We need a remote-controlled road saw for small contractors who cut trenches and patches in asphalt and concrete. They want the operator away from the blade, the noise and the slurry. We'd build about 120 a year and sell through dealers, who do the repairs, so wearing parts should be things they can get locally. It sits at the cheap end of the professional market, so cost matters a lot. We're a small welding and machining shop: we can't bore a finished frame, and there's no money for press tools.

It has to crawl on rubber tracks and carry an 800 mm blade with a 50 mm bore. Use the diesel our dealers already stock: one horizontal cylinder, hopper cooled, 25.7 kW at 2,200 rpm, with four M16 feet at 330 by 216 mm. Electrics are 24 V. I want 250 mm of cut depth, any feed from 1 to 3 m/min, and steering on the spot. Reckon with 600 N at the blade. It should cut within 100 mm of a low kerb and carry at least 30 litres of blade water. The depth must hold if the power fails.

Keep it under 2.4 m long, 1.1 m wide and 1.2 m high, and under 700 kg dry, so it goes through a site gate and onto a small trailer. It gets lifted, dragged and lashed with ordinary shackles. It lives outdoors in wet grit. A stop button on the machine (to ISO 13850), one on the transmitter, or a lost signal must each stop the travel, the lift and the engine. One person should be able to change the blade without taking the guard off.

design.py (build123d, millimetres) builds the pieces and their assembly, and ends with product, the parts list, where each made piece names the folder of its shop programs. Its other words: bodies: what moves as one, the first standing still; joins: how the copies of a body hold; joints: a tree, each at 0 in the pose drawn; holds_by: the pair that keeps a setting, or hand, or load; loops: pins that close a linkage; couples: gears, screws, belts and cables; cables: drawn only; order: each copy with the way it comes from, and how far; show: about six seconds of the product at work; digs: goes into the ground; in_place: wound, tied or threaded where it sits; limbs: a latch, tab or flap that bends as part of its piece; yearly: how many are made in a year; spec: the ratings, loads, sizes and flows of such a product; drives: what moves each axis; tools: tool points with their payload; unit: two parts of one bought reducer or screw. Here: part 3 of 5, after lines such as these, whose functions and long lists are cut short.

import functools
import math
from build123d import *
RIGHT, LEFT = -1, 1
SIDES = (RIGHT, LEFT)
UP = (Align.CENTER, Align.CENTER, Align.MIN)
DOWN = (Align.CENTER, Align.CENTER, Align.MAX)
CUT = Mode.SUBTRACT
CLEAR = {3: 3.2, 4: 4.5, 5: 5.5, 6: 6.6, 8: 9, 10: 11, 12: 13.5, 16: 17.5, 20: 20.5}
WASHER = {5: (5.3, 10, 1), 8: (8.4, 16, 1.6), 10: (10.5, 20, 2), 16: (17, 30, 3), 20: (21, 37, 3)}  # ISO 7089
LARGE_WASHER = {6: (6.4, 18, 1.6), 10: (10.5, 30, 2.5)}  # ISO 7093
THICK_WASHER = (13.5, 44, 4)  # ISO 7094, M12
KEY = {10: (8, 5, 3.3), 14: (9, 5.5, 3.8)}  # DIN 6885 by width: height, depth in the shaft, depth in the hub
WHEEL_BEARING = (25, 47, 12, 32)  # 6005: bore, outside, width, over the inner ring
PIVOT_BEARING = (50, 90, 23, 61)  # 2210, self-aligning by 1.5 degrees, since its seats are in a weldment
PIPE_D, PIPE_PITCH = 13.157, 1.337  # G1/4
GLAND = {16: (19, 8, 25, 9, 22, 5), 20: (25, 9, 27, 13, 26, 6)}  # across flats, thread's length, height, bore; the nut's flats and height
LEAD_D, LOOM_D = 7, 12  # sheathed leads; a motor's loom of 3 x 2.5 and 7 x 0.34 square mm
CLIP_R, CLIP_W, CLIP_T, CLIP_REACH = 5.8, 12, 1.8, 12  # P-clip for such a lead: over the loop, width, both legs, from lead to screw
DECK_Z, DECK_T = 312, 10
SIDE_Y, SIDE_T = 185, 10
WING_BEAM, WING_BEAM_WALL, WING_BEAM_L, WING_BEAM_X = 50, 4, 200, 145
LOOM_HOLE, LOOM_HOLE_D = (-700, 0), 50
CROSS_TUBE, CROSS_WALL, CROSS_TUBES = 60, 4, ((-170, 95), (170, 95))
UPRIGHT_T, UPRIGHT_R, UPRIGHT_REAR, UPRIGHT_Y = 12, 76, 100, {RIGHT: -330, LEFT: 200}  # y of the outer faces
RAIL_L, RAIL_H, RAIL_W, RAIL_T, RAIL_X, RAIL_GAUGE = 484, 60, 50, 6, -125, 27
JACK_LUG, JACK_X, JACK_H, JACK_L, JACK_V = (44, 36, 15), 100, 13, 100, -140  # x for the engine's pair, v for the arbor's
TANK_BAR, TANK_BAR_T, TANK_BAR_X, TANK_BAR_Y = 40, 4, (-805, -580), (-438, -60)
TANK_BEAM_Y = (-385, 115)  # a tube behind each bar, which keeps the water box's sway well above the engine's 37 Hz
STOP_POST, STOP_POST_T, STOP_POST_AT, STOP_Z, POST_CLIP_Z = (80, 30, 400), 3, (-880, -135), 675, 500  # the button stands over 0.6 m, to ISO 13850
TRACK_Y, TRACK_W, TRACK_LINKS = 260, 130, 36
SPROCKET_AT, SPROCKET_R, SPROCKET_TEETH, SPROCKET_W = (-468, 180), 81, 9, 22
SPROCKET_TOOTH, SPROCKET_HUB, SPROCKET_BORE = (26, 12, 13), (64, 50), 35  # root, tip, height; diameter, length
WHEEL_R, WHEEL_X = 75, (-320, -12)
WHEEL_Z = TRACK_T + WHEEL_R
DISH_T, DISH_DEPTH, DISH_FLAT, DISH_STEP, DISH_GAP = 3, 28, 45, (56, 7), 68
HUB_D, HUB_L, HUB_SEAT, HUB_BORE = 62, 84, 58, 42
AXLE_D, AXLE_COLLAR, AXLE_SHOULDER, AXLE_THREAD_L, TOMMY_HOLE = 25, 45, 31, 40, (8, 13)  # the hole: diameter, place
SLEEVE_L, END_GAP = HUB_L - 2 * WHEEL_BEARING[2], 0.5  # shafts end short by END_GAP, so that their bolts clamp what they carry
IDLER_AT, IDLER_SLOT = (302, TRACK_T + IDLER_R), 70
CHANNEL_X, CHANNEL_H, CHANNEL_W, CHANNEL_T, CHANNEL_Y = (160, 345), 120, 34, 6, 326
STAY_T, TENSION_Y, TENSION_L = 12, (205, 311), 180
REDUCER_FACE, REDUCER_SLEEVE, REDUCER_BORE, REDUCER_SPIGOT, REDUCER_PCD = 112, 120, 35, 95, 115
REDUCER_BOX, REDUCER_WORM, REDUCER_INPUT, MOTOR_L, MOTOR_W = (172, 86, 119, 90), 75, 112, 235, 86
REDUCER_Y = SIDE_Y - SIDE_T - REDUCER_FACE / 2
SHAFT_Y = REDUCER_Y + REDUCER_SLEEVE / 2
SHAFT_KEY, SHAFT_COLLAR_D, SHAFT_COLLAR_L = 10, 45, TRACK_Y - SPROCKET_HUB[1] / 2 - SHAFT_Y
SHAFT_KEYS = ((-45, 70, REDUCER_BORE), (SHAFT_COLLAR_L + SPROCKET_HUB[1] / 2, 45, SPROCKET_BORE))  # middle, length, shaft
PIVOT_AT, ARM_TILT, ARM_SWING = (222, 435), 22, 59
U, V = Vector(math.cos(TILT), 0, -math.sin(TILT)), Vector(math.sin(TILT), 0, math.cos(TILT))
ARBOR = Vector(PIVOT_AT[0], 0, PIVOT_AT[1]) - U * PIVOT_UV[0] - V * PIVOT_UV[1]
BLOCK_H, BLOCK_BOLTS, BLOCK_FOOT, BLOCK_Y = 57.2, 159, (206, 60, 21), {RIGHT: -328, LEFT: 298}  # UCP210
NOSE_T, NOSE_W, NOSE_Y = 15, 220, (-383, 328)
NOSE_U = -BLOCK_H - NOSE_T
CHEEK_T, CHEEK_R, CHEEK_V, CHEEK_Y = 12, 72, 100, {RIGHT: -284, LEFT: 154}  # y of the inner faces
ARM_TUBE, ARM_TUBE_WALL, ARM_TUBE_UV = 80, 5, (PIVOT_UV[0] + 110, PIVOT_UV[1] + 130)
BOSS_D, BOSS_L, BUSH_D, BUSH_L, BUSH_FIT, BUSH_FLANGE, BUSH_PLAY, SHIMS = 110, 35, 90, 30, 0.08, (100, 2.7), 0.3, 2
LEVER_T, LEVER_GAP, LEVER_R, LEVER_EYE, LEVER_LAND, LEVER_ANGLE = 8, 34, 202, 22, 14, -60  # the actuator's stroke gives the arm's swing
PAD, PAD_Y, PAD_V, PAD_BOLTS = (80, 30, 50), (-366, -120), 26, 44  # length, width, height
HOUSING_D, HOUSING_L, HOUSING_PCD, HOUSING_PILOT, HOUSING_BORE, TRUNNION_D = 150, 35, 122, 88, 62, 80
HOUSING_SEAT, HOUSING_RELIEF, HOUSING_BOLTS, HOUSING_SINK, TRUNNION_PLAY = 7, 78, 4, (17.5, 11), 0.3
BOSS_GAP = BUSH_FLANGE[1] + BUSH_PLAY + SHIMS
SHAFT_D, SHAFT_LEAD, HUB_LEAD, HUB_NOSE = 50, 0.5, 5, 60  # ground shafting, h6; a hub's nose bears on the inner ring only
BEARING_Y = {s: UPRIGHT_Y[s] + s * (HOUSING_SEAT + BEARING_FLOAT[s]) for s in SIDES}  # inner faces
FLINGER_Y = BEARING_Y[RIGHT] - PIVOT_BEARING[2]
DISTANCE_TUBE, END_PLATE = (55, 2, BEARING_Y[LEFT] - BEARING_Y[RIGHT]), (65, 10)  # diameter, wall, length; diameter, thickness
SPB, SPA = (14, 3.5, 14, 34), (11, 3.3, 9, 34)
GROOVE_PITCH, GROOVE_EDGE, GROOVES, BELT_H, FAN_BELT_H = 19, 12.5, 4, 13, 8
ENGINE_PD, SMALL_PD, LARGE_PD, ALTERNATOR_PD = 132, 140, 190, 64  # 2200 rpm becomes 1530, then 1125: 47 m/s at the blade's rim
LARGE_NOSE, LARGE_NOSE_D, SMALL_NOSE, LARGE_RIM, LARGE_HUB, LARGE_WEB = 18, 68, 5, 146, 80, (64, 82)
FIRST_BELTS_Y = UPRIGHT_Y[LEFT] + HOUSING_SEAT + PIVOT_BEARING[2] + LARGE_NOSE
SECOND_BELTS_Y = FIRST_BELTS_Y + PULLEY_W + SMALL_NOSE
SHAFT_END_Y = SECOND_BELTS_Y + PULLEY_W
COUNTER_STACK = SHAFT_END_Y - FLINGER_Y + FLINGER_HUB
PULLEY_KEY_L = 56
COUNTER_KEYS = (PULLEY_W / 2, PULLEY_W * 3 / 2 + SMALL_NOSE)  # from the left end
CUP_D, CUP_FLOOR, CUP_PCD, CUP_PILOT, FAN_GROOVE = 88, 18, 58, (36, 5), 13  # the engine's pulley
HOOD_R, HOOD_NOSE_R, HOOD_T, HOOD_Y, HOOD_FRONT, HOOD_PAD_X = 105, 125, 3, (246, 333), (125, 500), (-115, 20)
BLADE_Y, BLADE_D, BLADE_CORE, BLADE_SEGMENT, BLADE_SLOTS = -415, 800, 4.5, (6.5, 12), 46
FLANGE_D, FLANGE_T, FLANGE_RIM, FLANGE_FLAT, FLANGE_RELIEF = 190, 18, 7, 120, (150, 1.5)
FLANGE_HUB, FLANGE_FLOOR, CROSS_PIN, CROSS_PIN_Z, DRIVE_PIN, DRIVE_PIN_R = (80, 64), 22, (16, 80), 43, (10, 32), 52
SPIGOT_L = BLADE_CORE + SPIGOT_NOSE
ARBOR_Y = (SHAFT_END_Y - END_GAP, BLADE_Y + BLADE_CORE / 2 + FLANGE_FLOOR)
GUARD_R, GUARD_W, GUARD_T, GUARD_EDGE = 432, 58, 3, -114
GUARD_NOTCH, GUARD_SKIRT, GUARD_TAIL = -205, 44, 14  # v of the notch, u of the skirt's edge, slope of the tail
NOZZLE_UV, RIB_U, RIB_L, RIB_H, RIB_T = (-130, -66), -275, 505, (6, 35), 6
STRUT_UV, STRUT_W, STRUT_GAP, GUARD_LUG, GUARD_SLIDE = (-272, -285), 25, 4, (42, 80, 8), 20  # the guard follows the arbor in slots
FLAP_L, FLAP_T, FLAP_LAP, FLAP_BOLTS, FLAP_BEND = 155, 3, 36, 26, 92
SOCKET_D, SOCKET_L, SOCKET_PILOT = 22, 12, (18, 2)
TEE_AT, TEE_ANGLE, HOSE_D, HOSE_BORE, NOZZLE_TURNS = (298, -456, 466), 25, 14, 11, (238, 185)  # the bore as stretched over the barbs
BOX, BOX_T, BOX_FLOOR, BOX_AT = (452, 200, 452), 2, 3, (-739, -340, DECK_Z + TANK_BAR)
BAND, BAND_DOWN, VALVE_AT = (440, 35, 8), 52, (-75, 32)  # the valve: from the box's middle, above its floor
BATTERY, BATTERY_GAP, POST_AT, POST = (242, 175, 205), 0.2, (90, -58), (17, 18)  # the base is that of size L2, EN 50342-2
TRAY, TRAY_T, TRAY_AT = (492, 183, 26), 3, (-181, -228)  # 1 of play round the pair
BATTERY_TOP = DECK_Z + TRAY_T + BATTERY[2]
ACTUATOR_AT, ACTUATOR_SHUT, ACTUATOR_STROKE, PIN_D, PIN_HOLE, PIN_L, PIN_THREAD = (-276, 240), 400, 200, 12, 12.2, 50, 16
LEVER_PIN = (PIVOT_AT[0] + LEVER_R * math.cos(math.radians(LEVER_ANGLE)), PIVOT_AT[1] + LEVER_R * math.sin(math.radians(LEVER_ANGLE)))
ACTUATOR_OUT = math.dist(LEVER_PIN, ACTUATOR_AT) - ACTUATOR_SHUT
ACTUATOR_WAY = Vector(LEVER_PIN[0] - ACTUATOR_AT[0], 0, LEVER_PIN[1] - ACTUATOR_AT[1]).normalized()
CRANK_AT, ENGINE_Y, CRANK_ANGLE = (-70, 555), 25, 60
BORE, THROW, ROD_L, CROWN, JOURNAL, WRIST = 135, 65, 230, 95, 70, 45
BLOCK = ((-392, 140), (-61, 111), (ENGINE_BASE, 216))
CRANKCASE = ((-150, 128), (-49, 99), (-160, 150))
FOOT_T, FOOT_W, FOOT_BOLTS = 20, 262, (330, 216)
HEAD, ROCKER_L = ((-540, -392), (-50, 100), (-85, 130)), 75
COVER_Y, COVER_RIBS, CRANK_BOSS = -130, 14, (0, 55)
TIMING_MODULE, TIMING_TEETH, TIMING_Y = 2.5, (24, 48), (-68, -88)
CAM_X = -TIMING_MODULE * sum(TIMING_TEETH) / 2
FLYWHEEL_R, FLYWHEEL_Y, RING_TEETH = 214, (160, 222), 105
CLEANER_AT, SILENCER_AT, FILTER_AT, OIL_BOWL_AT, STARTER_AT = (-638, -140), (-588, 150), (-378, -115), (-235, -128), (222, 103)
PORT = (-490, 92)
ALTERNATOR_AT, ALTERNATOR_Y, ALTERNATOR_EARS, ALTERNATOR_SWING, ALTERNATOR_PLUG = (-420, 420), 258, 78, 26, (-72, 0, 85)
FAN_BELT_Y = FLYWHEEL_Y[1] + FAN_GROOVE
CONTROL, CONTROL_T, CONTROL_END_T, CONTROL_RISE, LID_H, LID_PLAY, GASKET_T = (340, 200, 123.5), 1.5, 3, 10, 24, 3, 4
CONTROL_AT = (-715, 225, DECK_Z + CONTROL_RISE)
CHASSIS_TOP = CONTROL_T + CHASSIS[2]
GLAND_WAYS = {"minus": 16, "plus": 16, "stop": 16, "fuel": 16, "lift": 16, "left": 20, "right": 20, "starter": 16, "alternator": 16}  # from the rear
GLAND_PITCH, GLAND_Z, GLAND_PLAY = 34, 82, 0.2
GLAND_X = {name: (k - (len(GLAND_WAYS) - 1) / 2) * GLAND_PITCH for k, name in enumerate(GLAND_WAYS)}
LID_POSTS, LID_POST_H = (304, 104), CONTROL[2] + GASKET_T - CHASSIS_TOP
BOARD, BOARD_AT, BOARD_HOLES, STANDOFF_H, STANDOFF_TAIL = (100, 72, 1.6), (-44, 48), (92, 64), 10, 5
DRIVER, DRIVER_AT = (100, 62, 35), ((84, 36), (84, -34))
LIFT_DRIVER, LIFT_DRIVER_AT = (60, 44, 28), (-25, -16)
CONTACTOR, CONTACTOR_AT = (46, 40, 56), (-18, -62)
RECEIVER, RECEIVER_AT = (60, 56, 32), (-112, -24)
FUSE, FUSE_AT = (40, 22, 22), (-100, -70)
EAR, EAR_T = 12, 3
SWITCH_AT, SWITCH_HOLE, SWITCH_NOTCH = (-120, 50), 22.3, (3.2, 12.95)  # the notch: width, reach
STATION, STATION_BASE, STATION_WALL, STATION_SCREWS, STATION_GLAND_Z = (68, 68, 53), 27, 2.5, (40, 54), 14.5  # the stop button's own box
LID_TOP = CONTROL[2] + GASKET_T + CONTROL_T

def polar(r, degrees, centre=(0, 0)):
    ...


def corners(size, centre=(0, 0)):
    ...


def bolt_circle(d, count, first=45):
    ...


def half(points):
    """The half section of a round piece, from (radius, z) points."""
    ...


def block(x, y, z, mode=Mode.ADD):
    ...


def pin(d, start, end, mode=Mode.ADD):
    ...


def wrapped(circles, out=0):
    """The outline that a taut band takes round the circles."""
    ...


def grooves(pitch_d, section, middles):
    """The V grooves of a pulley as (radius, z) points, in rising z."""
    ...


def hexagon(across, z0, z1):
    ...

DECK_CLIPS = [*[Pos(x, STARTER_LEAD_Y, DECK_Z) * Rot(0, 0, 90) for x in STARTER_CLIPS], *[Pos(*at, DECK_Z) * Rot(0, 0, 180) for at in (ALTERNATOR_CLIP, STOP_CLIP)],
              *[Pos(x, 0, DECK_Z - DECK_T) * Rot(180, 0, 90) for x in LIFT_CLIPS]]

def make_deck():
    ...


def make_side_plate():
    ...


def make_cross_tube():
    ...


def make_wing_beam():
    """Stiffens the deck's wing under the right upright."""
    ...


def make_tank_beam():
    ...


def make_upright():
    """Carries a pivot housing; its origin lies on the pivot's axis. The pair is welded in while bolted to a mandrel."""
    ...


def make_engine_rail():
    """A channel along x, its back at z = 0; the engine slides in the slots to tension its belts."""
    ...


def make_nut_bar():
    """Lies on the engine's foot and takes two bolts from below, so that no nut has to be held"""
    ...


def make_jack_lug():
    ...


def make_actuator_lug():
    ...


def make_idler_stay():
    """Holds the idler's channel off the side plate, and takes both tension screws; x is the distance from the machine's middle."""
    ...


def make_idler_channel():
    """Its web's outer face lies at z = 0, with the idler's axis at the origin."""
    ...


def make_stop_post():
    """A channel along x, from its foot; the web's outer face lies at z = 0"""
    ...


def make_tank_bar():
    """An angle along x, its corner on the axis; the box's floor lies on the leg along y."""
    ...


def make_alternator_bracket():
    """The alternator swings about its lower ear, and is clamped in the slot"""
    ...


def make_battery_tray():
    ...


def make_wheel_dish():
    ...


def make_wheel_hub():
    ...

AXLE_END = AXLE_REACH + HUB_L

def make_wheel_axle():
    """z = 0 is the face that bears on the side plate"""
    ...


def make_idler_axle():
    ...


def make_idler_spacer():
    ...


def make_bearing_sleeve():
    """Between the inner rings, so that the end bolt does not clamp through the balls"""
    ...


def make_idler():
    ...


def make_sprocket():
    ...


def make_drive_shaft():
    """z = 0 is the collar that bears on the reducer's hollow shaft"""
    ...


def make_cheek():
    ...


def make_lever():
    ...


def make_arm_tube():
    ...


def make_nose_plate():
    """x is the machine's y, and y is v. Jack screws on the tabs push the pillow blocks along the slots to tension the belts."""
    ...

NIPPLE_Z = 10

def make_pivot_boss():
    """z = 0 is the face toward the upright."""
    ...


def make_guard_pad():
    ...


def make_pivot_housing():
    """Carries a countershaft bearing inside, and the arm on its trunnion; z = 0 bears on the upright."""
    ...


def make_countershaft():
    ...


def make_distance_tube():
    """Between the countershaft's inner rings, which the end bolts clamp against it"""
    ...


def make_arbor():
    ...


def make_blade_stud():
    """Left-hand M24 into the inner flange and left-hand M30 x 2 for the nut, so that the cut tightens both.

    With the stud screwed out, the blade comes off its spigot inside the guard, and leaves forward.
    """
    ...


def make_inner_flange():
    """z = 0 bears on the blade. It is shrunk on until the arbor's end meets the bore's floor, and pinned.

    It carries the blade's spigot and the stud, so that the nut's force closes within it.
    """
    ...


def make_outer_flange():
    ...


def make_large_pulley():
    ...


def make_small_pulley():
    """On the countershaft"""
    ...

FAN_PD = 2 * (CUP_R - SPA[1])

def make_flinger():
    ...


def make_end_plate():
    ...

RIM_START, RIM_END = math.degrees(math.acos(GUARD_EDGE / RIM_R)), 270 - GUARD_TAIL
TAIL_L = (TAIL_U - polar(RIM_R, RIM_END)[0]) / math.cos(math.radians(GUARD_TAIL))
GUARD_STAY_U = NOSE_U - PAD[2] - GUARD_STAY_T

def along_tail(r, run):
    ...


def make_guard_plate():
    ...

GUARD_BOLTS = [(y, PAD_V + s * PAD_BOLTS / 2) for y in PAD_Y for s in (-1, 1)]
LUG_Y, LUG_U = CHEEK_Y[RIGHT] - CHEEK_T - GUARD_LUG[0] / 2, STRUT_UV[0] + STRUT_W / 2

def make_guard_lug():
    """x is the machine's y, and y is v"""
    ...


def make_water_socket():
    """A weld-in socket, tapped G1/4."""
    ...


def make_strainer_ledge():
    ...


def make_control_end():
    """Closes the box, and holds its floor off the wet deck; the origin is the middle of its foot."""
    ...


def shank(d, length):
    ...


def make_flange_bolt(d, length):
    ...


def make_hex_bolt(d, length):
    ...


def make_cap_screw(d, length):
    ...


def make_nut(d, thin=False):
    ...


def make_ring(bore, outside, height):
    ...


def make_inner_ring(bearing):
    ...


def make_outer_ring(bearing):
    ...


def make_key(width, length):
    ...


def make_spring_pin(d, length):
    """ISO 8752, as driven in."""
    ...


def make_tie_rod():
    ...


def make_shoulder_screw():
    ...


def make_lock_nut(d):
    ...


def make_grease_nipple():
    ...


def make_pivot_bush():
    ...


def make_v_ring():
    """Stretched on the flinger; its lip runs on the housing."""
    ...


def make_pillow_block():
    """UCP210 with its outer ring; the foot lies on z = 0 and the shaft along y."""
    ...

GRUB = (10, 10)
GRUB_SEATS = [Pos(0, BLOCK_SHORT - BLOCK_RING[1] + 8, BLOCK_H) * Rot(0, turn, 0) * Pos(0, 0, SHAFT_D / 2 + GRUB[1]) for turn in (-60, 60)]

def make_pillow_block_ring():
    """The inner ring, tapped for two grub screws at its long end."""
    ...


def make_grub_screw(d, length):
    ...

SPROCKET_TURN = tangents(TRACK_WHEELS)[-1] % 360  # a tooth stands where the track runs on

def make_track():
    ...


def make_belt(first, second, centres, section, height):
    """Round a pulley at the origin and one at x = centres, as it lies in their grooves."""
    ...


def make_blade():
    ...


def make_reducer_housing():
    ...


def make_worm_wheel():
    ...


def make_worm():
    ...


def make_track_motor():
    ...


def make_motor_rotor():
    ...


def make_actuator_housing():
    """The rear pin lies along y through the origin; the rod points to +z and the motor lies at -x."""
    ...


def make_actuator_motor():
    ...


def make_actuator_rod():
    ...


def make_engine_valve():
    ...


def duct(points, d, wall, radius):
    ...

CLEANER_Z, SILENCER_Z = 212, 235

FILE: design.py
def make_cleaner_dome():
    with BuildPart() as dome:
        with BuildSketch(Plane.XZ):
            with BuildLine():
                Polyline((86, 0), (98, 0), (98, 6), (89, 8))
                ThreePointArc((89, 8), (80, 46), (60, 72))
                Line((60, 72), (55, 73))  # the step round the crown
                ThreePointArc((55, 73), (29, 86), (0, 90))
                Line((0, 90), (0, 87))
                ThreePointArc((0, 87), (60, 62), (86, 0))
            make_face()
        revolve(axis=Axis.Z)
        pin(13, (0, 0, 88), (0, 0, 99))  # wing nut
        with BuildSketch(Plane.XZ):
            Polygon((-5, 92), (5, 92), (17, 100), (17, 109), (9, 109), (4, 98), (-4, 98), (-9, 109), (-17, 109), (-17, 100), align=None)
        extrude(amount=1.5, both=True)
    return dome.part


def make_silencer():
    """With its pipe from the head."""
    x, z = PORT
    with BuildPart() as silencer:
        revolve(Pos(*SILENCER_AT, SILENCER_Z) * half([
            (22, 0), (70, 0), (82, 14), (82, 156), (96, 158), (96, 164), (78, 176), (40, 184), (36, 190), (35, 250), (33, 280), (25, 298), (22, 298), (30, 279), (32, 250), (32, 182),
            (76, 172), (79, 160), (79, 15), (68, 3), (22, 3)]), Axis((*SILENCER_AT, 0), (0, 0, 1)))
        with Locations(Pos(*SILENCER_AT, SILENCER_Z) * Rot(0, 0, -55)):  # the folded seam of pipe and shell
            block((33.5, 38), (-1, 1), (186, 272))
            block((81, 86), (-1, 1), (16, 158))
        add(duct([(x, HEAD[1][1], z), (x, SILENCER_AT[1], z), (*SILENCER_AT, z), (*SILENCER_AT, SILENCER_Z + 2)], 52, 3, 32))
    return silencer.part


def make_fuel_filter():
    with BuildPart() as cup:
        revolve(Pos(*FILTER_AT, 12) * half([(0, 0), (30, 0), (37, 8), (37, 74), (40, 76), (40, 84), (35, 88), (28, 104), (12, 112), (9, 116), (9, 136), (0, 136)]),
                Axis((*FILTER_AT, 0), (0, 0, 1)))
        block((FILTER_AT[0] - 2, FILTER_AT[0] + 24), (FILTER_AT[1], BLOCK[1][0]), (88, 102))
    return cup.part


OIL_BOWL_H = 92


def make_oil_bowl():
    with BuildPart() as bowl:
        revolve(half([(0, 0), (62, 0), (62, 10), (56, 14), (50, 50), (32, OIL_BOWL_H), (0, OIL_BOWL_H)]), Axis.Z)
    return bowl.part


def make_oil_cap():
    with BuildPart() as cap:
        Cone(32, 27, 38, align=UP)
        fillet(cap.edges().group_by(Axis.Z)[-1], 8)
    return cap.part


def make_speed_knob():
    with BuildPart() as knob:
        pin(44, (-316, -150, 96), (-316, -172, 96))
        fillet(knob.edges().group_by(Axis.Y)[0], 6)
        pin(12, (-316, -150, 96), (-316, BLOCK[1][0], 96))
        pin(12, (-316, -168, 96), (-316, -175, 96), CUT)
    return knob.part


def make_governor():
    """The speed quadrant, with the oil pressure switch and the start key beside it."""
    near = BLOCK[1][0]
    with BuildPart() as governor:
        block((-150, -60), (near, -120), (112, 165))
        fillet(governor.edges().filter_by(Axis.Y), 8)
        with BuildSketch(Plane.XY.offset(160)):
            with Locations((-95, -100)):
                Ellipse(58, 38)
        extrude(amount=5)
        pin(34, (-140, -118, 112), (-140, -118, 150))
        pin(14, (-90, -118, 128), (-90, -142, 128))
        block((-150, -125), (near, near - 20), (160, 205))
        pin(22, (-142, near - 5, 195), (-142, -128, 195))
        with Locations(Location((-142, -128, 183), (90, 0, 0))):
            Torus(16, 2.5)
    return governor.part


STARTER_Y = (-30, 135)


def make_starter():
    x, z = STARTER_AT
    with BuildPart() as starter:
        pin(90, (x, STARTER_Y[0], z), (x, STARTER_Y[1], z))
        fillet(starter.edges().group_by(Axis.Y)[0], 10)
        pin(34, (x, STARTER_Y[1], z), (x, FLYWHEEL_Y[0] - 4, z))  # the pinion, drawn back
        pin(50, (x - 10, 20, z + 60), (x - 10, STARTER_Y[1] - 15, z + 60))  # solenoid
        block((BLOCK[0][1], x), (70, 100), (z - 40, z + 40))
    return starter.part


# The engine's moving parts turn about z, which points to the right; z = 0 is the middle of the cylinder.
WEB = (22, 52)


def make_crankshaft():
    with BuildPart() as crank:
        for s in (-1, 1):
            with BuildSketch(Plane.XY.offset(s * WEB[0])):
                add(wrapped([(-15, 0, 72), (THROW, 0, 46)]))
            extrude(amount=s * (WEB[1] - WEB[0]))
            pin(JOURNAL + 20, (0, 0, s * WEB[1]), (0, 0, s * (CRANKCASE[1][1] - ENGINE_Y - 0.2)))
        pin(JOURNAL, (THROW, 0, -WEB[0]), (THROW, 0, WEB[0]))
        pin(JOURNAL, (0, 0, WEB[1]), (0, 0, ENGINE_Y - TIMING_Y[0]))
        pin(JOURNAL, (0, 0, -WEB[1]), (0, 0, ENGINE_Y - FLYWHEEL_Y[0] - 35))
    return crank.part


def make_flywheel():
    """z = 0 is the face that takes the pulley."""
    width = FLYWHEEL_Y[1] - FLYWHEEL_Y[0]
    with BuildPart() as wheel:
        revolve(half([(0, CUP_PILOT[1] + 1), (CUP_PILOT[0] / 2, CUP_PILOT[1] + 1), (CUP_PILOT[0] / 2, 0), (75, 0), (85, 26), (160, 26), (170, 0), (FLYWHEEL_R - 3, 0), (FLYWHEEL_R, 3),
                      (FLYWHEEL_R, width - 20), (FLYWHEEL_R - 9, width - 20), (FLYWHEEL_R - 9, width), (170, width), (160, 44), (85, 44), (75, width),
                      (JOURNAL / 2, width), (JOURNAL / 2, width - 35), (0, width - 35)]), Axis.Z)
        with BuildSketch(Plane.XY.offset(width - 18)):  # ring gear
            with PolarLocations(FLYWHEEL_R - 10, RING_TEETH):
                Polygon((0, -4.5), (10, -1.5), (10, 1.5), (0, 4.5), align=None)
        extrude(amount=18)
        for x, y in bolt_circle(CUP_PCD, 4):
            pin(12, (x, y, 0), (x, y, 24), CUT)
    return wheel.part


def make_connecting_rod():
    with BuildPart() as rod:
        with BuildSketch():
            add(wrapped([(0, 0, 24), (ROD_L, 0, 17)]))
        extrude(amount=12, both=True)
        Cylinder(JOURNAL / 2 + 13, 2 * WEB[0] - 0.4)
        with Locations((ROD_L, 0)):
            Cylinder(WRIST / 2 + 9, 2 * WEB[0] - 0.4)
            Hole((WRIST + 0.08) / 2)
        Hole((JOURNAL + 0.08) / 2)
    return rod.part


def make_piston():
    """With its wrist pin at the origin; the crown faces -x."""
    with BuildPart() as piston:
        pin(BORE - 0.2, (-CROWN, 0, 0), (50, 0, 0))
        for x in (12, 24, 36, 48):  # ring grooves
            with BuildSketch(Plane.YZ.offset(x - CROWN)):
                Circle(BORE / 2)
                Circle(BORE / 2 - 1.5, mode=CUT)
            extrude(amount=4, mode=CUT)
        pin(64, (-CROWN, 0, 0), (22 - CROWN, 0, 0), CUT)
        block((-45, 50), (-50, 50), (-WEB[0], WEB[0]), CUT)
        Cylinder(WRIST / 2, 2 * WEB[0])
    return piston.part


def timing_gear(teeth):
    """Involute teeth, one of them on +x."""
    r = TIMING_MODULE * teeth / 2
    base, root = r * math.cos(math.radians(20)), r - 1.25 * TIMING_MODULE
    roll = lambda at: math.tan(math.acos(min(base / at, 1))) - math.acos(min(base / at, 1))
    flank = [(at, math.degrees((math.pi * TIMING_MODULE / 2 - 0.15) / (2 * r) + roll(r) - roll(at))) for at in (root, r - 0.6 * TIMING_MODULE, r, r + TIMING_MODULE)]
    with BuildSketch() as gear:
        Polygon(*[polar(at, k * 360 / teeth + s * turn) for k in range(teeth) for s in (-1, 1) for at, turn in flank[::-s]], align=None)
    return gear.sketch


def make_crank_gear():
    with BuildPart() as gear:
        extrude(timing_gear(TIMING_TEETH[0]), amount=TIMING_Y[0] - TIMING_Y[1])
    return gear.part


def make_cam_gear():
    with BuildPart() as gear:
        extrude(timing_gear(TIMING_TEETH[1]), amount=TIMING_Y[0] - TIMING_Y[1])
        with PolarLocations(37, 4):
            Hole(10)
        pin(40, (0, 0, 0), (0, 0, TIMING_Y[0] - BLOCK[1][0] + 0.2))
        pin(30, (0, 0, 0), (0, 0, TIMING_Y[0] - CRANKCASE[1][0]))
        pin(30, (3, 0, 0), (3, 0, TIMING_Y[0] - COVER_Y - 7.2))  # the injection pump's cam
    return gear.part


def make_alternator():
    """z = 0 is the face that bears on the bracket; the body lies at +z."""
    with BuildPart() as body:
        Cylinder(58, 120, align=UP)
        fillet(body.edges().group_by(Axis.Z)[-1], 14)
        with BuildSketch():
            SlotCenterToCenter(2 * ALTERNATOR_EARS, 30, rotation=90)
        extrude(amount=16)
        with Locations((0, 0, 30)), PolarLocations(58, 16, 11.25):
            Box(6, 9, 22, mode=CUT)  # vents
        pin(18, (-50, *ALTERNATOR_PLUG[1:]), ALTERNATOR_PLUG)  # keyed plug
        pin(17.1, (0, 0, 0), (0, 0, 100), CUT)
        pin(80, (0, 0, 20), (0, 0, 80), CUT)
        with Locations((0, -ALTERNATOR_EARS), (0, ALTERNATOR_EARS)):
            Hole(10 / 2)  # M10
    return body.part


def make_alternator_rotor():
    middle, r = FAN_BELT_Y - ALTERNATOR_Y, ALTERNATOR_PD / 2 + SPA[1]
    with BuildPart() as rotor:
        revolve(half([(0, middle - 9), (r, middle - 9), *grooves(ALTERNATOR_PD, SPA, [middle]), (r, middle + 9), (8.5, middle + 9), (8.5, 20.1), (39.5, 20.1), (39.5, 79.9),
                      (8.5, 79.9), (8.5, 99), (0, 99)]), Axis.Z)
    return rotor.part


# ---------------------------------------------------------------- bought: water fittings

def barb(start):
    """A tail for 10 mm hose as (radius, z) points."""
    return [(5, start), *[p for k in range(4) for p in ((5, start + 4 + 4 * k), (5.6, start + 4 + 4 * k))], (4.9, start + 20), (3.75, start + 20)]


def make_valve_body():
    """Mini ball valve G1/4; the pipe's axis is x, with the male end at -x."""
    with BuildPart() as body:
        pin(19, (-12, 0, 0), (20, 0, 0))
        for x, length in ((-12, 5), (10, 11)):
            with BuildSketch(Plane.YZ.offset(x)):
                RegularPolygon(10, 6, major_radius=False)
            extrude(amount=length)
        pin(PIPE_D, (-21, 0, 0), (-12, 0, 0))
        Cylinder(5, 16.7, align=UP)
        pin(8, (-21, 0, 0), (21, 0, 0), CUT)
        pin(PIPE_D, (12, 0, 0), (21, 0, 0), CUT)
        Sphere(5.75, mode=CUT)
        Cylinder(2.6, 20, align=UP, mode=CUT)
    return body.part


def make_valve_handle():
    with BuildPart() as handle:
        Sphere(5.6)
        Cylinder(2.5, 18, align=UP)
        pin(8, (-10, 0, 0), (10, 0, 0), CUT)
        with BuildSketch(Plane.XY.offset(17)):
            Circle(5)
            SlotOverall(36, 6)
        extrude(amount=12)
    return handle.part


def make_hose_tail():
    with BuildPart() as tail:
        hexagon(17, 0, 6)
        Hole(5)
        revolve(half([(3.75, -8), (PIPE_D / 2, -8), (PIPE_D / 2, 0), (5, 0)] + barb(6)), Axis.Z)
    return tail.part


ELBOW_K = 8.4


def make_hose_elbow():
    with BuildPart() as elbow:
        Box(14, 14, 15.4, align=UP)
        chamfer(elbow.edges().filter_by(Axis.Z), 1.4)
        Cylinder(PIPE_D / 2, 11, align=DOWN)
        revolve(Location((0, 0, ELBOW_K), (0, 90, 0)) * half([(3.75, 7)] + barb(7)), Axis((0, 0, ELBOW_K), (1, 0, 0)))
        pin(7.5, (0, 0, -11), (0, 0, ELBOW_K + 3), CUT)
        pin(7.4, (0, 0, ELBOW_K), (10, 0, ELBOW_K), CUT)
    return elbow.part


TEE_L = 28


def make_hose_tee():
    with BuildPart() as tee:
        for way in ((1, 0, 0), (-1, 0, 0), (0, -1, 0)):
            revolve(Location(Plane(origin=(0, 0, 0), z_dir=way)) * half([(0, 7), (7, 7)] + barb(TEE_L - 20)[:-1] + [(0, TEE_L)]), Axis((0, 0, 0), way))
        Box(16, 16, 15)
        pin(7.5, (-TEE_L, 0, 0), (TEE_L, 0, 0), CUT)
        pin(7.4, (0, 0, 0), (0, -TEE_L, 0), CUT)
    return tee.part


def make_hose(start, end, runs, radius, *between):
    """start and end are places with their z along the barb, from its root; runs lead from each to the nearest corner."""
    first, last = ((place * Pos(0, 0, run)).position for place, run in zip((start, end), runs))
    return duct([start.position, first, *between, last, end.position], HOSE_D, (HOSE_D - HOSE_BORE) / 2, radius)

def make_hose_clip():
    with BuildPart() as clip:
        Cylinder(HOSE_D / 2 + 0.5, 8, align=UP)
        block((-3, 3), (HOSE_D / 2 - 1, HOSE_D / 2 + 3.5), (0, 8))  # the ear, pinched
        block((-2.4, 2.4), (HOSE_D / 2 + 0.5, HOSE_D / 2 + 2.9), (0, 8), CUT)
        Hole(HOSE_D / 2 - 0.1)
    return clip.part


# ---------------------------------------------------------------- bought: electrics

def make_battery():
    length, width, height = BATTERY
    with BuildPart() as battery:
        Box(length, width, 19, align=UP)  # hold-down ledges
        chamfer(battery.edges().group_by(Axis.Z)[0], 2)
        with Locations((0, 0, 19)):
            Box(length - 4, width - 8, height - 43, align=UP)
        with Locations((0, 0, height)):
            Box(length, width, 26, align=DOWN)  # lid
        fillet(battery.edges().filter_by(Axis.Z).group_by(Axis.Z)[-1], 5)
        with BuildSketch(Plane.XY.offset(height)):  # cover of the vents
            with Locations((0, width / 2 - 34)):
                RectangleRounded(length - 30, 42, 5)
        extrude(amount=2)
        with BuildSketch(Plane.XY.offset(height)):  # panel between the posts
            with Locations((0, POST_AT[1])):
                RectangleRounded(2 * POST_AT[0] - 70, 36, 4)
        extrude(amount=-2, mode=CUT)
        with Locations(*[(s * POST_AT[0], POST_AT[1], height) for s in (-1, 1)]):
            Cylinder(POST[0] / 2, POST[1], align=UP)
    return battery.part


BOOT_END = (0, 78, 22)


def make_terminal():
    """A post clamp in its soft boot; the lead leaves at BOOT_END."""
    with BuildPart() as boot:
        for y, width, low, high in ((-24, 46, 0, 22), (-12, 50, 0, 32), (22, 46, 0, 34), (36, 34, 9, 34), (BOOT_END[1], 17, 14, 30)):
            with BuildSketch(Plane.XZ.offset(-y)):
                with Locations((0, (low + high) / 2)):
                    RectangleRounded(width, high - low, 5)
        loft(ruled=True)
        Cylinder(POST[0] / 2, POST[1] + 1, align=UP, mode=CUT)
    return boot.part


def eared(size):
    """A case with a screw ear at each end."""
    with BuildPart() as case:
        Box(*size, align=UP)
        fillet(case.edges().filter_by(Axis.Z), 3)
        Box(size[0] + 2 * EAR, 14, EAR_T, align=UP)
        with Locations(*[(s * (size[0] + EAR) / 2, 0) for s in (-1, 1)]):
            Hole(CLEAR[4] / 2)
    return case.part


def make_motor_driver():
    with BuildPart() as driver:
        add(eared(DRIVER))
        with Locations((0, 8, DRIVER[2])), GridLocations(8, 0, 11, 1):
            Box(4, DRIVER[1] - 24, 12, mode=CUT)  # cooling fins
        with Locations((0, 9 - DRIVER[1] / 2, DRIVER[2])):
            Box(DRIVER[0] - 16, 12, 8, align=UP)  # plugs for supply, motor, Hall sensors, brake and command
    return driver.part


def make_lift_driver():
    with BuildPart() as driver:
        add(eared(LIFT_DRIVER))
        with Locations((0, 8, LIFT_DRIVER[2])), GridLocations(8, 0, 6, 1):
            Box(4, LIFT_DRIVER[1] - 24, 12, mode=CUT)  # cooling fins
        with Locations((0, 9 - LIFT_DRIVER[1] / 2, LIFT_DRIVER[2])):
            Box(LIFT_DRIVER[0] - 8, 12, 8, align=UP)  # plugs for supply, motor and command
    return driver.part


def make_contactor():
    with BuildPart() as contactor:
        add(eared(CONTACTOR))
        with Locations((0, 0, CONTACTOR[2])), GridLocations(24, 0, 2, 1):
            Cylinder(5, 8, align=UP)
    return contactor.part


def make_receiver():
    return eared(RECEIVER)


def make_main_fuse():
    with BuildPart() as holder:
        add(eared(FUSE))
        with Locations((0, 0, FUSE[2])), GridLocations(26, 0, 2, 1):
            Cylinder(4, 6, align=UP)
    return holder.part


@functools.cache
def make_gland(d):
    (across, tail, height, bore, _, _), r = GLAND[d], d / 2
    with BuildPart() as gland:
        hexagon(across, 0, 3.5)
        revolve(half([(0, -tail), (r, -tail), (r, 1), (r - 0.4, 1), (r - 0.4, 5.5), (r + 2.6, 5.5), (r + 2.6, height - 6), (r - 0.4, height), (0, height)]), Axis.Z)
        Hole(bore / 2)
    return gland.part


@functools.cache
def make_gland_nut(d):
    with BuildPart() as nut:
        hexagon(GLAND[d][4], 0, GLAND[d][5])
        Hole(d / 2)
    return nut.part


def make_cable_clip():
    """Band and rubber lining as one; the lead runs along y."""
    with BuildPart() as clip:
        with BuildSketch():
            with Locations((CLIP_REACH, 0)):
                Circle(CLIP_W / 2)
                Rectangle(CLIP_REACH, CLIP_W, align=(Align.MAX, Align.CENTER))
                Circle(WASHER[5][0] / 2, mode=CUT)
        extrude(amount=CLIP_T)
        with BuildSketch(Plane.XZ):
            with Locations((0, CLIP_R)):
                Circle(CLIP_R)
                Rectangle(CLIP_R / 2, CLIP_R, align=(Align.MIN, Align.MAX))
                Circle(LEAD_D / 2, mode=CUT)
        extrude(amount=CLIP_W / 2, both=True)
    return clip.part


def make_grommet():
    r = LOOM_HOLE_D / 2
    with BuildPart() as grommet:
        revolve(half([(r - 3, -3), (r + 3, -3), (r + 3, 0), (r, 0), (r, DECK_T), (r + 3, DECK_T), (r + 3, DECK_T + 3), (r - 3, DECK_T + 3)]), Axis.Z)
    return grommet.part


def make_standoff(d, across, height):
    with BuildPart() as standoff:
        hexagon(across, 0, height)
        shank(d, STANDOFF_TAIL)
        pin(d, (0, 0, height - 2 * d), (0, 0, height), CUT)
    return standoff.part


def make_switch_head():
    """Key switch for a 22 mm hole; z = 0 is the lid's face."""
    with BuildPart() as head:
        revolve(half([(0, -2), (8, -2), (8, -16), (11, -16), (11, 0), (15, 0), (15, 7.5), (13.5, 9), (9.65, 9), (9.65, 2), (0, 2)]), Axis.Z)
        block((-1.5, 1.5), (10.3, 12.7), (-0.8 * CONTROL_T, 0))  # sits in the hole's notch
        block((-2, 2), (-12, 12), (-16, -12), CUT)
    return head.part


def make_switch_nut():
    with BuildPart() as nut:
        pin(28.6, (0, 0, -CONTROL_T), (0, 0, -CONTROL_T - 5))
        with PolarLocations(14.6, 12):
            Hole(1.2)
        Hole(11)
    return nut.part


def make_switch_key():
    """The lock's barrel with its key, switched on."""
    with BuildPart() as key:
        pin(19, (0, 0, 2), (0, 0, 10.5))
        block((-1, 1), (-4, 4), (10, 23))
        with BuildSketch(Plane.YZ), Locations((0, 32)):
            RectangleRounded(24, 20, 7)
        extrude(amount=1, both=True)
    return key.part


def make_switch_contacts():
    with BuildPart() as contacts:
        block((-15, 15), (-17, 17), (-20, -12))
        block((-4.9, 4.9), (-20, 20), (-45, -20))
        pin(22.1, (0, 0, -12), (0, 0, -16), CUT)
        block((-1.95, 1.95), (-12, 12), (-16, -12.2))  # keys it to the head
    return contacts.part


def station_half(height):
    with BuildPart() as case:
        with BuildSketch():
            RectangleRounded(*STATION[:2], 5)
        extrude(amount=height)
        offset(amount=-STATION_WALL, openings=case.faces().sort_by(Axis.Z)[-1])
    return case.part


def make_stop_base():
    with BuildPart() as base:
        add(station_half(STATION_BASE))
        with Locations(*corners(STATION_SCREWS)):
            Cylinder(CLEAR[4] / 2, STATION_WALL, align=UP, mode=CUT)
        pin(16 + GLAND_PLAY, (0, 0, STATION_GLAND_Z), (0, STATION[1], STATION_GLAND_Z), CUT)
    return base.part


def make_stop_lid():
    """Drawn upside down: z = 0 is its outside."""
    with BuildPart() as lid:
        add(station_half(STATION[2] - STATION_BASE))
        fillet(lid.edges().group_by(Axis.Z)[0], 2)
        Hole(SWITCH_HOLE / 2)
        with GridLocations(STATION[0] - 13, STATION[1] - 13, 2, 2):  # its sunk screws
            Cylinder(3, 1.5, align=UP, mode=CUT)
    return lid.part


def make_stop_body():
    with BuildPart() as body:
        revolve(half([(0, -13), (11, -13), (11, 0), (14.75, 0), (14.75, 10), (13.75, 11), (9.15, 11), (9.15, 5), (0, 5)]), Axis.Z)
    return body.part


def make_stop_head():
    with BuildPart() as head:
        pin(40, (0, 0, 20), (0, 0, 39))
        fillet(head.edges().group_by(Axis.Z)[-1], 9)
        pin(18, (0, 0, 10), (0, 0, 21))
    return head.part


def make_stop_contacts():
    """The fixing ring with two opening contacts."""
    with BuildPart() as contacts:
        pin(29, (0, 0, -STATION_WALL), (0, 0, -19))
        block((-10, 10), (-19, 19), (-47, -19))
        pin(22, (0, 0, -STATION_WALL), (0, 0, -13.5), CUT)
    return contacts.part


def make_aerial():
    with BuildPart() as aerial:
        revolve(half([(0, -10), (3, -10), (3, 0), (6, 0), (6, 20), (4, 30), (3, 95), (0, 97)]), Axis.Z)
    return aerial.part


# ---------------------------------------------------------------- places

def facing(side, at, y, turn=0):
    """A piece at (x, z) and y, with its z to that side; turn is anticlockwise, seen from the right."""
    return Location(Plane(origin=(at[0], y, at[1]), x_dir=(1, 0, 0), z_dir=(0, side, 0))) * Rot(0, 0, -side * turn)


def pointing(x, y, z, way=1):
    """A piece with its z forward, or backward, and its x to the left."""
    return Location(Plane(origin=(x, y, z), x_dir=(0, 1, 0), z_dir=(way, 0, 0)))


def arm_point(uv):
    point = ARBOR + U * uv[0] + V * uv[1]
    return (point.X, point.Z)


def on_arm(y, uv=(0, 0)):
    return facing(RIGHT, arm_point(uv), y, -ARM_TILT)


def across(u, y=0, v=0):
    """A piece that lies parallel to the nose plate."""
    return Location(Plane(origin=ARBOR + U * u, x_dir=(0, 1, 0), z_dir=U)) * Pos(y, v)


def heading(a, b):
    return math.degrees(math.atan2(b[1] - a[1], b[0] - a[0]))


def key_seat(d, width, middle):
    return Location(Plane(origin=(d / 2 - KEY[width][1], 0, middle), x_dir=(0, 0, 1), z_dir=(1, 0, 0)))


def lifted(z):
    return Pos(0, 0, z)


OVER = Rot(180, 0, 0)
ARBOR_AT = (ARBOR.X, ARBOR.Z)
INSIDE_Y, RAIL_TOP = SIDE_Y - SIDE_T, DECK_Z + RAIL_H
RAIL_Y = {s: ENGINE_Y + s * (FOOT_BOLTS[1] / 2 - RAIL_GAUGE) for s in SIDES}
JACK_Y = [RAIL_Y[s] + s * RAIL_W / 2 for s in SIDES]
ENGINE_JACKS = [(pointing(JACK_X, y, RAIL_TOP), JACK_X - CRANK_AT[0] - BLOCK[0][1]) for y in JACK_Y]  # each lug, and how far it stands from what its screw pushes
ARBOR_JACKS = [(across(-BLOCK_H, BLOCK_Y[s], JACK_V) * Rot(90, 0, 0), -JACK_V - BLOCK_FOOT[0] / 2) for s in SIDES]
WHEELS = [(s, (x, WHEEL_Z)) for s in SIDES for x in WHEEL_X]
ROLLERS = WHEELS + [(s, IDLER_AT) for s in SIDES]
ROLLER_BEARINGS = [facing(end, at, s * TRACK_Y + end * (HUB_L / 2 - WHEEL_BEARING[2])) for s, at in ROLLERS for end in (-s, s)]
WHEEL_ENDS = [facing(s, at, s * (SIDE_Y + AXLE_END)) for s, at in WHEELS]
WHEEL_NUTS = [facing(-s, at, s * INSIDE_Y) for s, at in WHEELS]
TENSIONERS = [s * y for s in SIDES for y in TENSION_Y]
REDUCERS = [facing(LEFT, SPROCKET_AT, s * REDUCER_Y, 180) for s in SIDES]
MOTORS = [place * Pos(0, REDUCER_WORM) * Rot(s * 90, 0, 0) * Pos(0, -REDUCER_WORM) for s, place in zip(SIDES, REDUCERS)]  # plugs inward
DRIVE_SHAFTS = [facing(s, SPROCKET_AT, s * SHAFT_Y, SPROCKET_TURN) for s in SIDES]
DRIVE_SHAFT_FACES = [shaft * end for shaft in DRIVE_SHAFTS for end in (lifted(-REDUCER_SLEEVE) * OVER, lifted(SHAFT_COLLAR_L + SPROCKET_HUB[1]))]

HOUSINGS = [facing(s, PIVOT_AT, UPRIGHT_Y[s]) for s in SIDES]
BOSSES = [facing(-s, PIVOT_AT, UPRIGHT_Y[s] - s * (UPRIGHT_T + BOSS_GAP), 90) for s in SIDES]
PILLOW_BLOCKS = [across(-BLOCK_H, BLOCK_Y[s]) * Rot(0, 0, -s * 90) for s in SIDES]
BLOCK_FEET = [place * Pos(s * BLOCK_BOLTS / 2, 0) for place in PILLOW_BLOCKS for s in (-1, 1)]
COUNTERSHAFT, ARBOR_SHAFT = facing(RIGHT, PIVOT_AT, SHAFT_END_Y - END_GAP), facing(RIGHT, ARBOR_AT, ARBOR_Y[0])
SHAFT_ENDS = [COUNTERSHAFT * lifted(COUNTER_STACK - END_GAP), *[shaft * lifted(-END_GAP) * OVER for shaft in (COUNTERSHAFT, ARBOR_SHAFT)]]
INNER_FLANGE = facing(LEFT, ARBOR_AT, BLADE_Y + BLADE_CORE / 2, 180)
OUTER_FLANGE = facing(RIGHT, ARBOR_AT, BLADE_Y - BLADE_CORE / 2, 90)
ACTUATOR = Location(Plane(origin=(ACTUATOR_AT[0], 0, ACTUATOR_AT[1]), x_dir=(-ACTUATOR_WAY.Z, 0, ACTUATOR_WAY.X), z_dir=ACTUATOR_WAY))
PADS = [across(NOSE_U - PAD[2], y, PAD_V) for y in PAD_Y] + [facing(RIGHT, (x, DECK_Z + PAD[1] / 2), HOOD_Y[1], 90) for x in HOOD_PAD_X]
GUARD_SCREWS = [across(GUARD_STAY_U, *at) * OVER for at in GUARD_BOLTS] + [across(LUG_U + GUARD_LUG[2], LUG_Y, STRUT_UV[1])]
FORK_Y = LEVER_GAP / 2 + LEVER_T
FORKS = (ACTUATOR_AT, LEVER_PIN)
FLAP = on_arm(BLADE_Y) * Location(Plane(origin=along_tail(GUARD_R, TAIL_L - FLAP_LAP / 2), x_dir=polar(1, -GUARD_TAIL), z_dir=polar(1, RIM_END)))
FLAP_SCREWS = [FLAP * Pos(0, s * FLAP_BOLTS / 2) for s in (-1, 1)]
NOZZLES = [facing(s, arm_point(NOZZLE_UV), BLADE_Y + s * GUARD_W / 2, turn) for s, turn in zip(SIDES, NOZZLE_TURNS)]
TEE = Pos(*TEE_AT) * Rot(TEE_ANGLE, 0, 0) * Rot(0, 0, 90)
ELBOW_BARBS = [place * pointing(8, 0, SOCKET_L + ELBOW_K) for place in NOZZLES]
OUTER_HOSE = (TEE * facing(RIGHT, (0, 0), -9), ELBOW_BARBS[0], (70, 95), 170)
INNER_HOSE = (TEE * pointing(9, 0, 0), ELBOW_BARBS[1], (95, 150), 42, (322, -360, 592))

ENGINE = Pos(CRANK_AT[0], 0, CRANK_AT[1])
CRANK_PIN = polar(THROW, CRANK_ANGLE, CRANK_AT)
WRIST_PIN = (CRANK_PIN[0] - math.sqrt(ROD_L ** 2 - (CRANK_PIN[1] - CRANK_AT[1]) ** 2), CRANK_AT[1])
CAM_AT = (CRANK_AT[0] + CAM_X, CRANK_AT[1])
CUP = facing(LEFT, CRANK_AT, FLYWHEEL_Y[1], CRANK_ANGLE)
ALTERNATOR = facing(LEFT, ALTERNATOR_AT, ALTERNATOR_Y)
FIRST_DRIVE = (ENGINE_PD, LARGE_PD, math.dist(CRANK_AT, PIVOT_AT))
SECOND_DRIVE = (SMALL_PD, LARGE_PD, math.dist(PIVOT_AT, ARBOR_AT))
FAN_DRIVE = (FAN_PD, ALTERNATOR_PD, math.dist(CRANK_AT, ALTERNATOR_AT))

WATER_BOX = Pos(*BOX_AT) * lifted(BOX_FLOOR)
OUTLET = WATER_BOX * pointing(BOX[0] / 2, *VALVE_AT)
VALVE = WATER_BOX * Pos(BOX[0] / 2 + SOCKET_L + 12, *VALVE_AT) * Rot(90, 0, 0)
BATTERY_X = [TRAY_AT[0] + s * (BATTERY[0] + BATTERY_GAP) / 2 for s in (-1, 1)]
PLUS, MINUS = ([Pos(x + s * POST_AT[0], TRAY_AT[1] + POST_AT[1], BATTERY_TOP) for x in BATTERY_X] for s in (1, -1))
CABINET = Pos(*CONTROL_AT)
PLATE, LID_FACE = CABINET * lifted(CHASSIS_TOP), CABINET * lifted(LID_TOP)
STOP_FOOT = Location(Plane(origin=(*STOP_POST_AT, DECK_Z), x_dir=(0, 0, 1), z_dir=(1, 0, 0)))
STOP_BOX = pointing(*STOP_POST_AT, STOP_Z, -1)
STOP_FACE = STOP_BOX * lifted(STATION[2])
GLANDS = {name: CABINET * facing(RIGHT, (x, GLAND_Z), -CONTROL[1] / 2) for name, x in GLAND_X.items()}
STOP_GLAND = STOP_BOX * facing(LEFT, (0, STATION_GLAND_Z), STATION[1] / 2)
SMALL_GLANDS, LOOM_GLANDS = ([(GLANDS[name], CONTROL_T) for name in GLANDS if GLAND_WAYS[name] == d] for d in GLAND)  # each with the wall that it clamps
SMALL_GLANDS += [(STOP_GLAND, STATION_WALL)]
CLIPS = DECK_CLIPS + [pointing(*STOP_POST_AT, POST_CLIP_Z, -1)]
SWITCH = LID_FACE * Pos(*SWITCH_AT)
BOARD_POSTS = [PLATE * Pos(*at) for at in corners(BOARD_HOLES, BOARD_AT)]

if __name__ == "__main__":
    side_plate, cross_tube, upright, engine_rail, jack_lug = make_side_plate(), make_cross_tube(), make_upright(), make_engine_rail(), make_jack_lug()
    actuator_lug, idler_stay, idler_channel, tank_bar = make_actuator_lug(), make_idler_stay(), make_idler_channel(), make_tank_bar()
    wheel_dish, wheel_hub, wheel_axle, idler, idler_axle = make_wheel_dish(), make_wheel_hub(), make_wheel_axle(), make_idler(), make_idler_axle()
    idler_spacer, sprocket, drive_shaft, track = make_idler_spacer(), make_sprocket(), make_drive_shaft(), make_track()
    reducer_housing, worm_wheel, worm, track_motor, motor_rotor = make_reducer_housing(), make_worm_wheel(), make_worm(), make_track_motor(), make_motor_rotor()
    cheek, lever, pivot_boss, pivot_bush, guard_pad = make_cheek(), make_lever(), make_pivot_boss(), make_pivot_bush(), make_guard_pad()
    pivot_housing, large_pulley, end_plate, grease_nipple = make_pivot_housing(), make_large_pulley(), make_end_plate(), make_grease_nipple()
    pillow_block, pillow_block_ring, shoulder_screw = make_pillow_block(), make_pillow_block_ring(), make_shoulder_screw()
    first_belt, second_belt = make_belt(*FIRST_DRIVE, SPB, BELT_H), make_belt(*SECOND_DRIVE, SPB, BELT_H)
    guard_plate, water_socket, hose_elbow, strainer_ledge = make_guard_plate(), make_water_socket(), make_hose_elbow(), make_strainer_ledge()
    engine_valve, battery, terminal, tie_rod, motor_driver = make_engine_valve(), make_battery(), make_terminal(), make_tie_rod(), make_motor_driver()
    cable_clip, control_end, standoff, lid_post = make_cable_clip(), make_control_end(), make_standoff(3, 5.5, STANDOFF_H), make_standoff(5, 8, LID_POST_H)
    grub_screw, hose_clip, bearing_sleeve, tank_beam, nut_bar = make_grub_screw(*GRUB), make_hose_clip(), make_bearing_sleeve(), make_tank_beam(), make_nut_bar()

    assembly = Compound(children=[
        lifted(DECK_Z - DECK_T) * make_deck(),  # Deck-1
        *[facing(RIGHT, (0, 0), y) * side_plate for y in (-INSIDE_Y, SIDE_Y)],  # Side plate
        *[facing(RIGHT, at, INSIDE_Y) * cross_tube for at in CROSS_TUBES],  # Cross tube
        *[facing(RIGHT, PIVOT_AT, y) * upright for y in (UPRIGHT_Y[RIGHT] + UPRIGHT_T, UPRIGHT_Y[LEFT])],  # Upright
        facing(LEFT, (WING_BEAM_X, DECK_Z + WING_BEAM / 2), UPRIGHT_Y[RIGHT] + UPRIGHT_T) * make_wing_beam(),  # Wing beam-1
        *[facing(s, (RAIL_X, DECK_Z + RAIL_H / 2), RAIL_Y[s], 90 + s * 90) * engine_rail for s in SIDES],  # Engine rail
        *[lug * jack_lug for lug, _ in ENGINE_JACKS + ARBOR_JACKS],  # Jack lug
        *[facing(RIGHT, ACTUATOR_AT, y) * actuator_lug for y in (-LEVER_GAP / 2, FORK_Y)],  # Actuator lug
        *[pointing(CHANNEL_X[0] - STAY_T, 0, IDLER_AT[1]) * Rot(0, 0, 90 - s * 90) * idler_stay for s in SIDES],  # Idler stay
        *[facing(-s, IDLER_AT, s * CHANNEL_Y) * idler_channel for s in SIDES],  # Idler channel
        *[Pos(x, 0, BOX_AT[2]) * Rot(0, 0, 90) * OVER * tank_bar for x in TANK_BAR_X],  # Tank bar
        *[facing(LEFT, (x - TANK_BAR / 2, DECK_Z + TANK_BAR / 2), TANK_BEAM_Y[0]) * tank_beam for x in TANK_BAR_X],  # Tank beam
        STOP_FOOT * make_stop_post(),  # Stop post-1
        facing(RIGHT, ALTERNATOR_AT, ALTERNATOR_Y) * make_alternator_bracket(),  # Alternator bracket-1
        Pos(*TRAY_AT, DECK_Z) * make_battery_tray(),  # Battery tray-1

        *[place * reducer_housing for place in REDUCERS],  # Reducer housing
        *[facing(RIGHT, SPROCKET_AT, s * REDUCER_Y, SPROCKET_TURN) * worm_wheel for s in SIDES],  # Worm wheel
        *[place * worm for place in REDUCERS],  # Worm
        *[place * track_motor for place in MOTORS],  # Track motor
        *[place * motor_rotor for place in REDUCERS],  # Motor rotor
        *[facing(s, SPROCKET_AT, s * SIDE_Y) * Pos(*at) * make_flange_bolt(8, 25) for s in SIDES for at in bolt_circle(REDUCER_PCD, 4)],  # Reducer bolt
        *[place * drive_shaft for place in DRIVE_SHAFTS],  # Drive shaft
        *[place * key_seat(REDUCER_BORE, SHAFT_KEY, SHAFT_KEYS[0][0]) * make_key(SHAFT_KEY, SHAFT_KEYS[0][1]) for place in DRIVE_SHAFTS],  # Reducer key
        *[place * key_seat(SPROCKET_BORE, SHAFT_KEY, SHAFT_KEYS[1][0]) * make_key(SHAFT_KEY, SHAFT_KEYS[1][1]) for place in DRIVE_SHAFTS],  # Sprocket key
        *[facing(RIGHT, SPROCKET_AT, s * TRACK_Y, SPROCKET_TURN) * sprocket for s in SIDES],  # Sprocket
        *[place * make_ring(*THICK_WASHER) for place in DRIVE_SHAFT_FACES],  # Shaft washer
        *[place * lifted(THICK_WASHER[2]) * make_flange_bolt(12, 25) for place in DRIVE_SHAFT_FACES],  # Shaft bolt
        *[facing(s, at, s * SIDE_Y) * wheel_axle for s, at in WHEELS],  # Wheel axle
        *[place * make_ring(*WASHER[20]) for place in WHEEL_NUTS],  # Axle washer
        *[place * lifted(WASHER[20][2]) * make_lock_nut(20) for place in WHEEL_NUTS],  # Axle nut
        *[facing(s, at, s * TRACK_Y) * wheel_hub for s, at in WHEELS],  # Wheel hub
        *[facing(end, at, s * TRACK_Y + end * DISH_GAP / 2) * wheel_dish for s, at in WHEELS for end in (-s, s)],  # Wheel dish
        *[place * make_outer_ring(WHEEL_BEARING) for place in ROLLER_BEARINGS],  # Wheel bearing
        *[place * make_inner_ring(WHEEL_BEARING) for place in ROLLER_BEARINGS],  # Wheel bearing ring
        *[facing(s, at, s * (TRACK_Y - SLEEVE_L / 2)) * bearing_sleeve for s, at in ROLLERS],  # Bearing sleeve
        *[place * make_ring(*LARGE_WASHER[10]) for place in WHEEL_ENDS],  # Wheel washer
        *[place * lifted(LARGE_WASHER[10][2]) * make_flange_bolt(10, 20) for place in WHEEL_ENDS],  # Wheel bolt
        *[facing(s, IDLER_AT, s * TRACK_Y) * idler for s in SIDES],  # Idler
        *[facing(s, IDLER_AT, s * SIDE_Y) * idler_axle for s in SIDES],  # Idler axle
        *[facing(s, IDLER_AT, s * (SIDE_Y + AXLE_END)) * idler_spacer for s in SIDES],  # Idler spacer
        *[facing(end * s, IDLER_AT, s * y) * make_flange_bolt(12, 30) for s in SIDES for end, y in ((-1, INSIDE_Y), (1, CHANNEL_Y))],  # Idler bolt
        *[pointing(IDLER_AT[0] - AXLE_SHOULDER / 2 - TENSION_L, y, IDLER_AT[1], -1) * make_hex_bolt(12, TENSION_L) for y in TENSIONERS],  # Tension screw
        *[pointing(CHANNEL_X[0] - STAY_T, y, IDLER_AT[1], -1) * make_nut(12) for y in TENSIONERS],  # Tension nut
        *[facing(RIGHT, (0, 0), s * TRACK_Y) * track for s in SIDES],  # Track

        *[on_arm(y) * cheek for y in (CHEEK_Y[RIGHT], CHEEK_Y[LEFT] + CHEEK_T)],  # Cheek
        on_arm(CHEEK_Y[LEFT], ARM_TUBE_UV) * make_arm_tube(),  # Arm tube-1
        *[on_arm(y) * lever for y in (-LEVER_GAP / 2, FORK_Y)],  # Lever
        across(NOSE_U) * make_nose_plate(),  # Nose plate-1
        *[place * guard_pad for place in PADS],  # Guard pad
        across(LUG_U, LUG_Y, STRUT_UV[1]) * make_guard_lug(),  # Guard lug-1
        *[place * pivot_boss for place in BOSSES],  # Pivot boss
        *[place * pivot_bush for place in BOSSES],  # Pivot bush
        *[place * lifted(-UPRIGHT_T - SHIMS) * make_ring(TRUNNION_D, BUSH_FLANGE[0], SHIMS) for place in HOUSINGS],  # Pivot shim
        *[place * pointing(BOSS_D / 2, 0, NIPPLE_Z) * grease_nipple for place in BOSSES],  # Grease nipple
        ACTUATOR * make_actuator_housing(),  # Actuator housing-1
        ACTUATOR * make_actuator_motor(),  # Actuator motor-1
        ACTUATOR * lifted(ACTUATOR_OUT) * make_actuator_rod(),  # Actuator rod-1
        *[facing(RIGHT, at, -FORK_Y) * shoulder_screw for at in FORKS],  # Fork pin
        *[facing(LEFT, at, FORK_Y) * make_ring(*WASHER[10]) for at in FORKS],  # Pin washer
        *[facing(LEFT, at, FORK_Y + WASHER[10][2]) * make_lock_nut(10) for at in FORKS],  # Pin nut

        *[place * pivot_housing for place in HOUSINGS],  # Pivot housing
        *[place * Pos(*at, HOUSING_L - HOUSING_SINK[1]) * make_cap_screw(10, 35) for place in HOUSINGS for at in bolt_circle(HOUSING_PCD, HOUSING_BOLTS)],  # Housing screw
        *[facing(s, PIVOT_AT, BEARING_Y[s]) * make_outer_ring(PIVOT_BEARING) for s in SIDES],  # Pivot bearing
        *[facing(s, PIVOT_AT, BEARING_Y[s]) * make_inner_ring(PIVOT_BEARING) for s in SIDES],  # Pivot bearing ring
        COUNTERSHAFT * make_countershaft(),  # Countershaft-1
        facing(RIGHT, PIVOT_AT, BEARING_Y[LEFT]) * make_distance_tube(),  # Distance tube-1
        *[shaft * key_seat(SHAFT_D, 14, at) * make_key(14, PULLEY_KEY_L) for shaft, keys in ((COUNTERSHAFT, COUNTER_KEYS), (ARBOR_SHAFT, COUNTER_KEYS[:1])) for at in keys],  # Pulley key

        *[facing(LEFT, at, y - LARGE_NOSE) * large_pulley for at, y in ((PIVOT_AT, FIRST_BELTS_Y), (ARBOR_AT, SECOND_BELTS_Y))],  # Large pulley
        facing(LEFT, PIVOT_AT, SECOND_BELTS_Y - SMALL_NOSE) * make_small_pulley(),  # Small pulley-1
        facing(RIGHT, PIVOT_AT, FLINGER_Y) * make_flinger(),  # Flinger-1
        facing(RIGHT, PIVOT_AT, FLINGER_Y) * make_v_ring(),  # V-ring-1
        *[place * end_plate for place in SHAFT_ENDS],  # End plate
        *[place * lifted(END_PLATE[1]) * make_flange_bolt(12, 30) for place in SHAFT_ENDS],  # End bolt
        *[place * pillow_block for place in PILLOW_BLOCKS],  # Pillow block
        *[place * pillow_block_ring for place in PILLOW_BLOCKS],  # Pillow block ring
        *[place * seat * grub_screw for place in PILLOW_BLOCKS for seat in GRUB_SEATS],  # Grub screw
        *[place * lifted(BLOCK_FOOT[2]) * make_flange_bolt(16, 60) for place in BLOCK_FEET],  # Block bolt
        *[place * OVER * lifted(NOSE_T) * make_ring(*WASHER[16]) for place in BLOCK_FEET],  # Block washer
        *[place * OVER * lifted(NOSE_T + WASHER[16][2]) * make_lock_nut(16) for place in BLOCK_FEET],  # Block nut
        ARBOR_SHAFT * make_arbor(),  # Arbor-1
        INNER_FLANGE * lifted(-SPIGOT_L) * OVER * make_blade_stud(),  # Blade stud-1
        INNER_FLANGE * make_inner_flange(),  # Inner flange-1
        INNER_FLANGE * pointing(-CROSS_PIN[1] / 2, 0, CROSS_PIN_Z) * make_spring_pin(*CROSS_PIN),  # Cross pin-1
        INNER_FLANGE * Pos(0, DRIVE_PIN_R, FLANGE_T - DRIVE_PIN[1]) * make_spring_pin(*DRIVE_PIN),  # Drive pin-1
        facing(RIGHT, ARBOR_AT, BLADE_Y) * make_blade(),  # Blade-1
        OUTER_FLANGE * make_outer_flange(),  # Outer flange-1
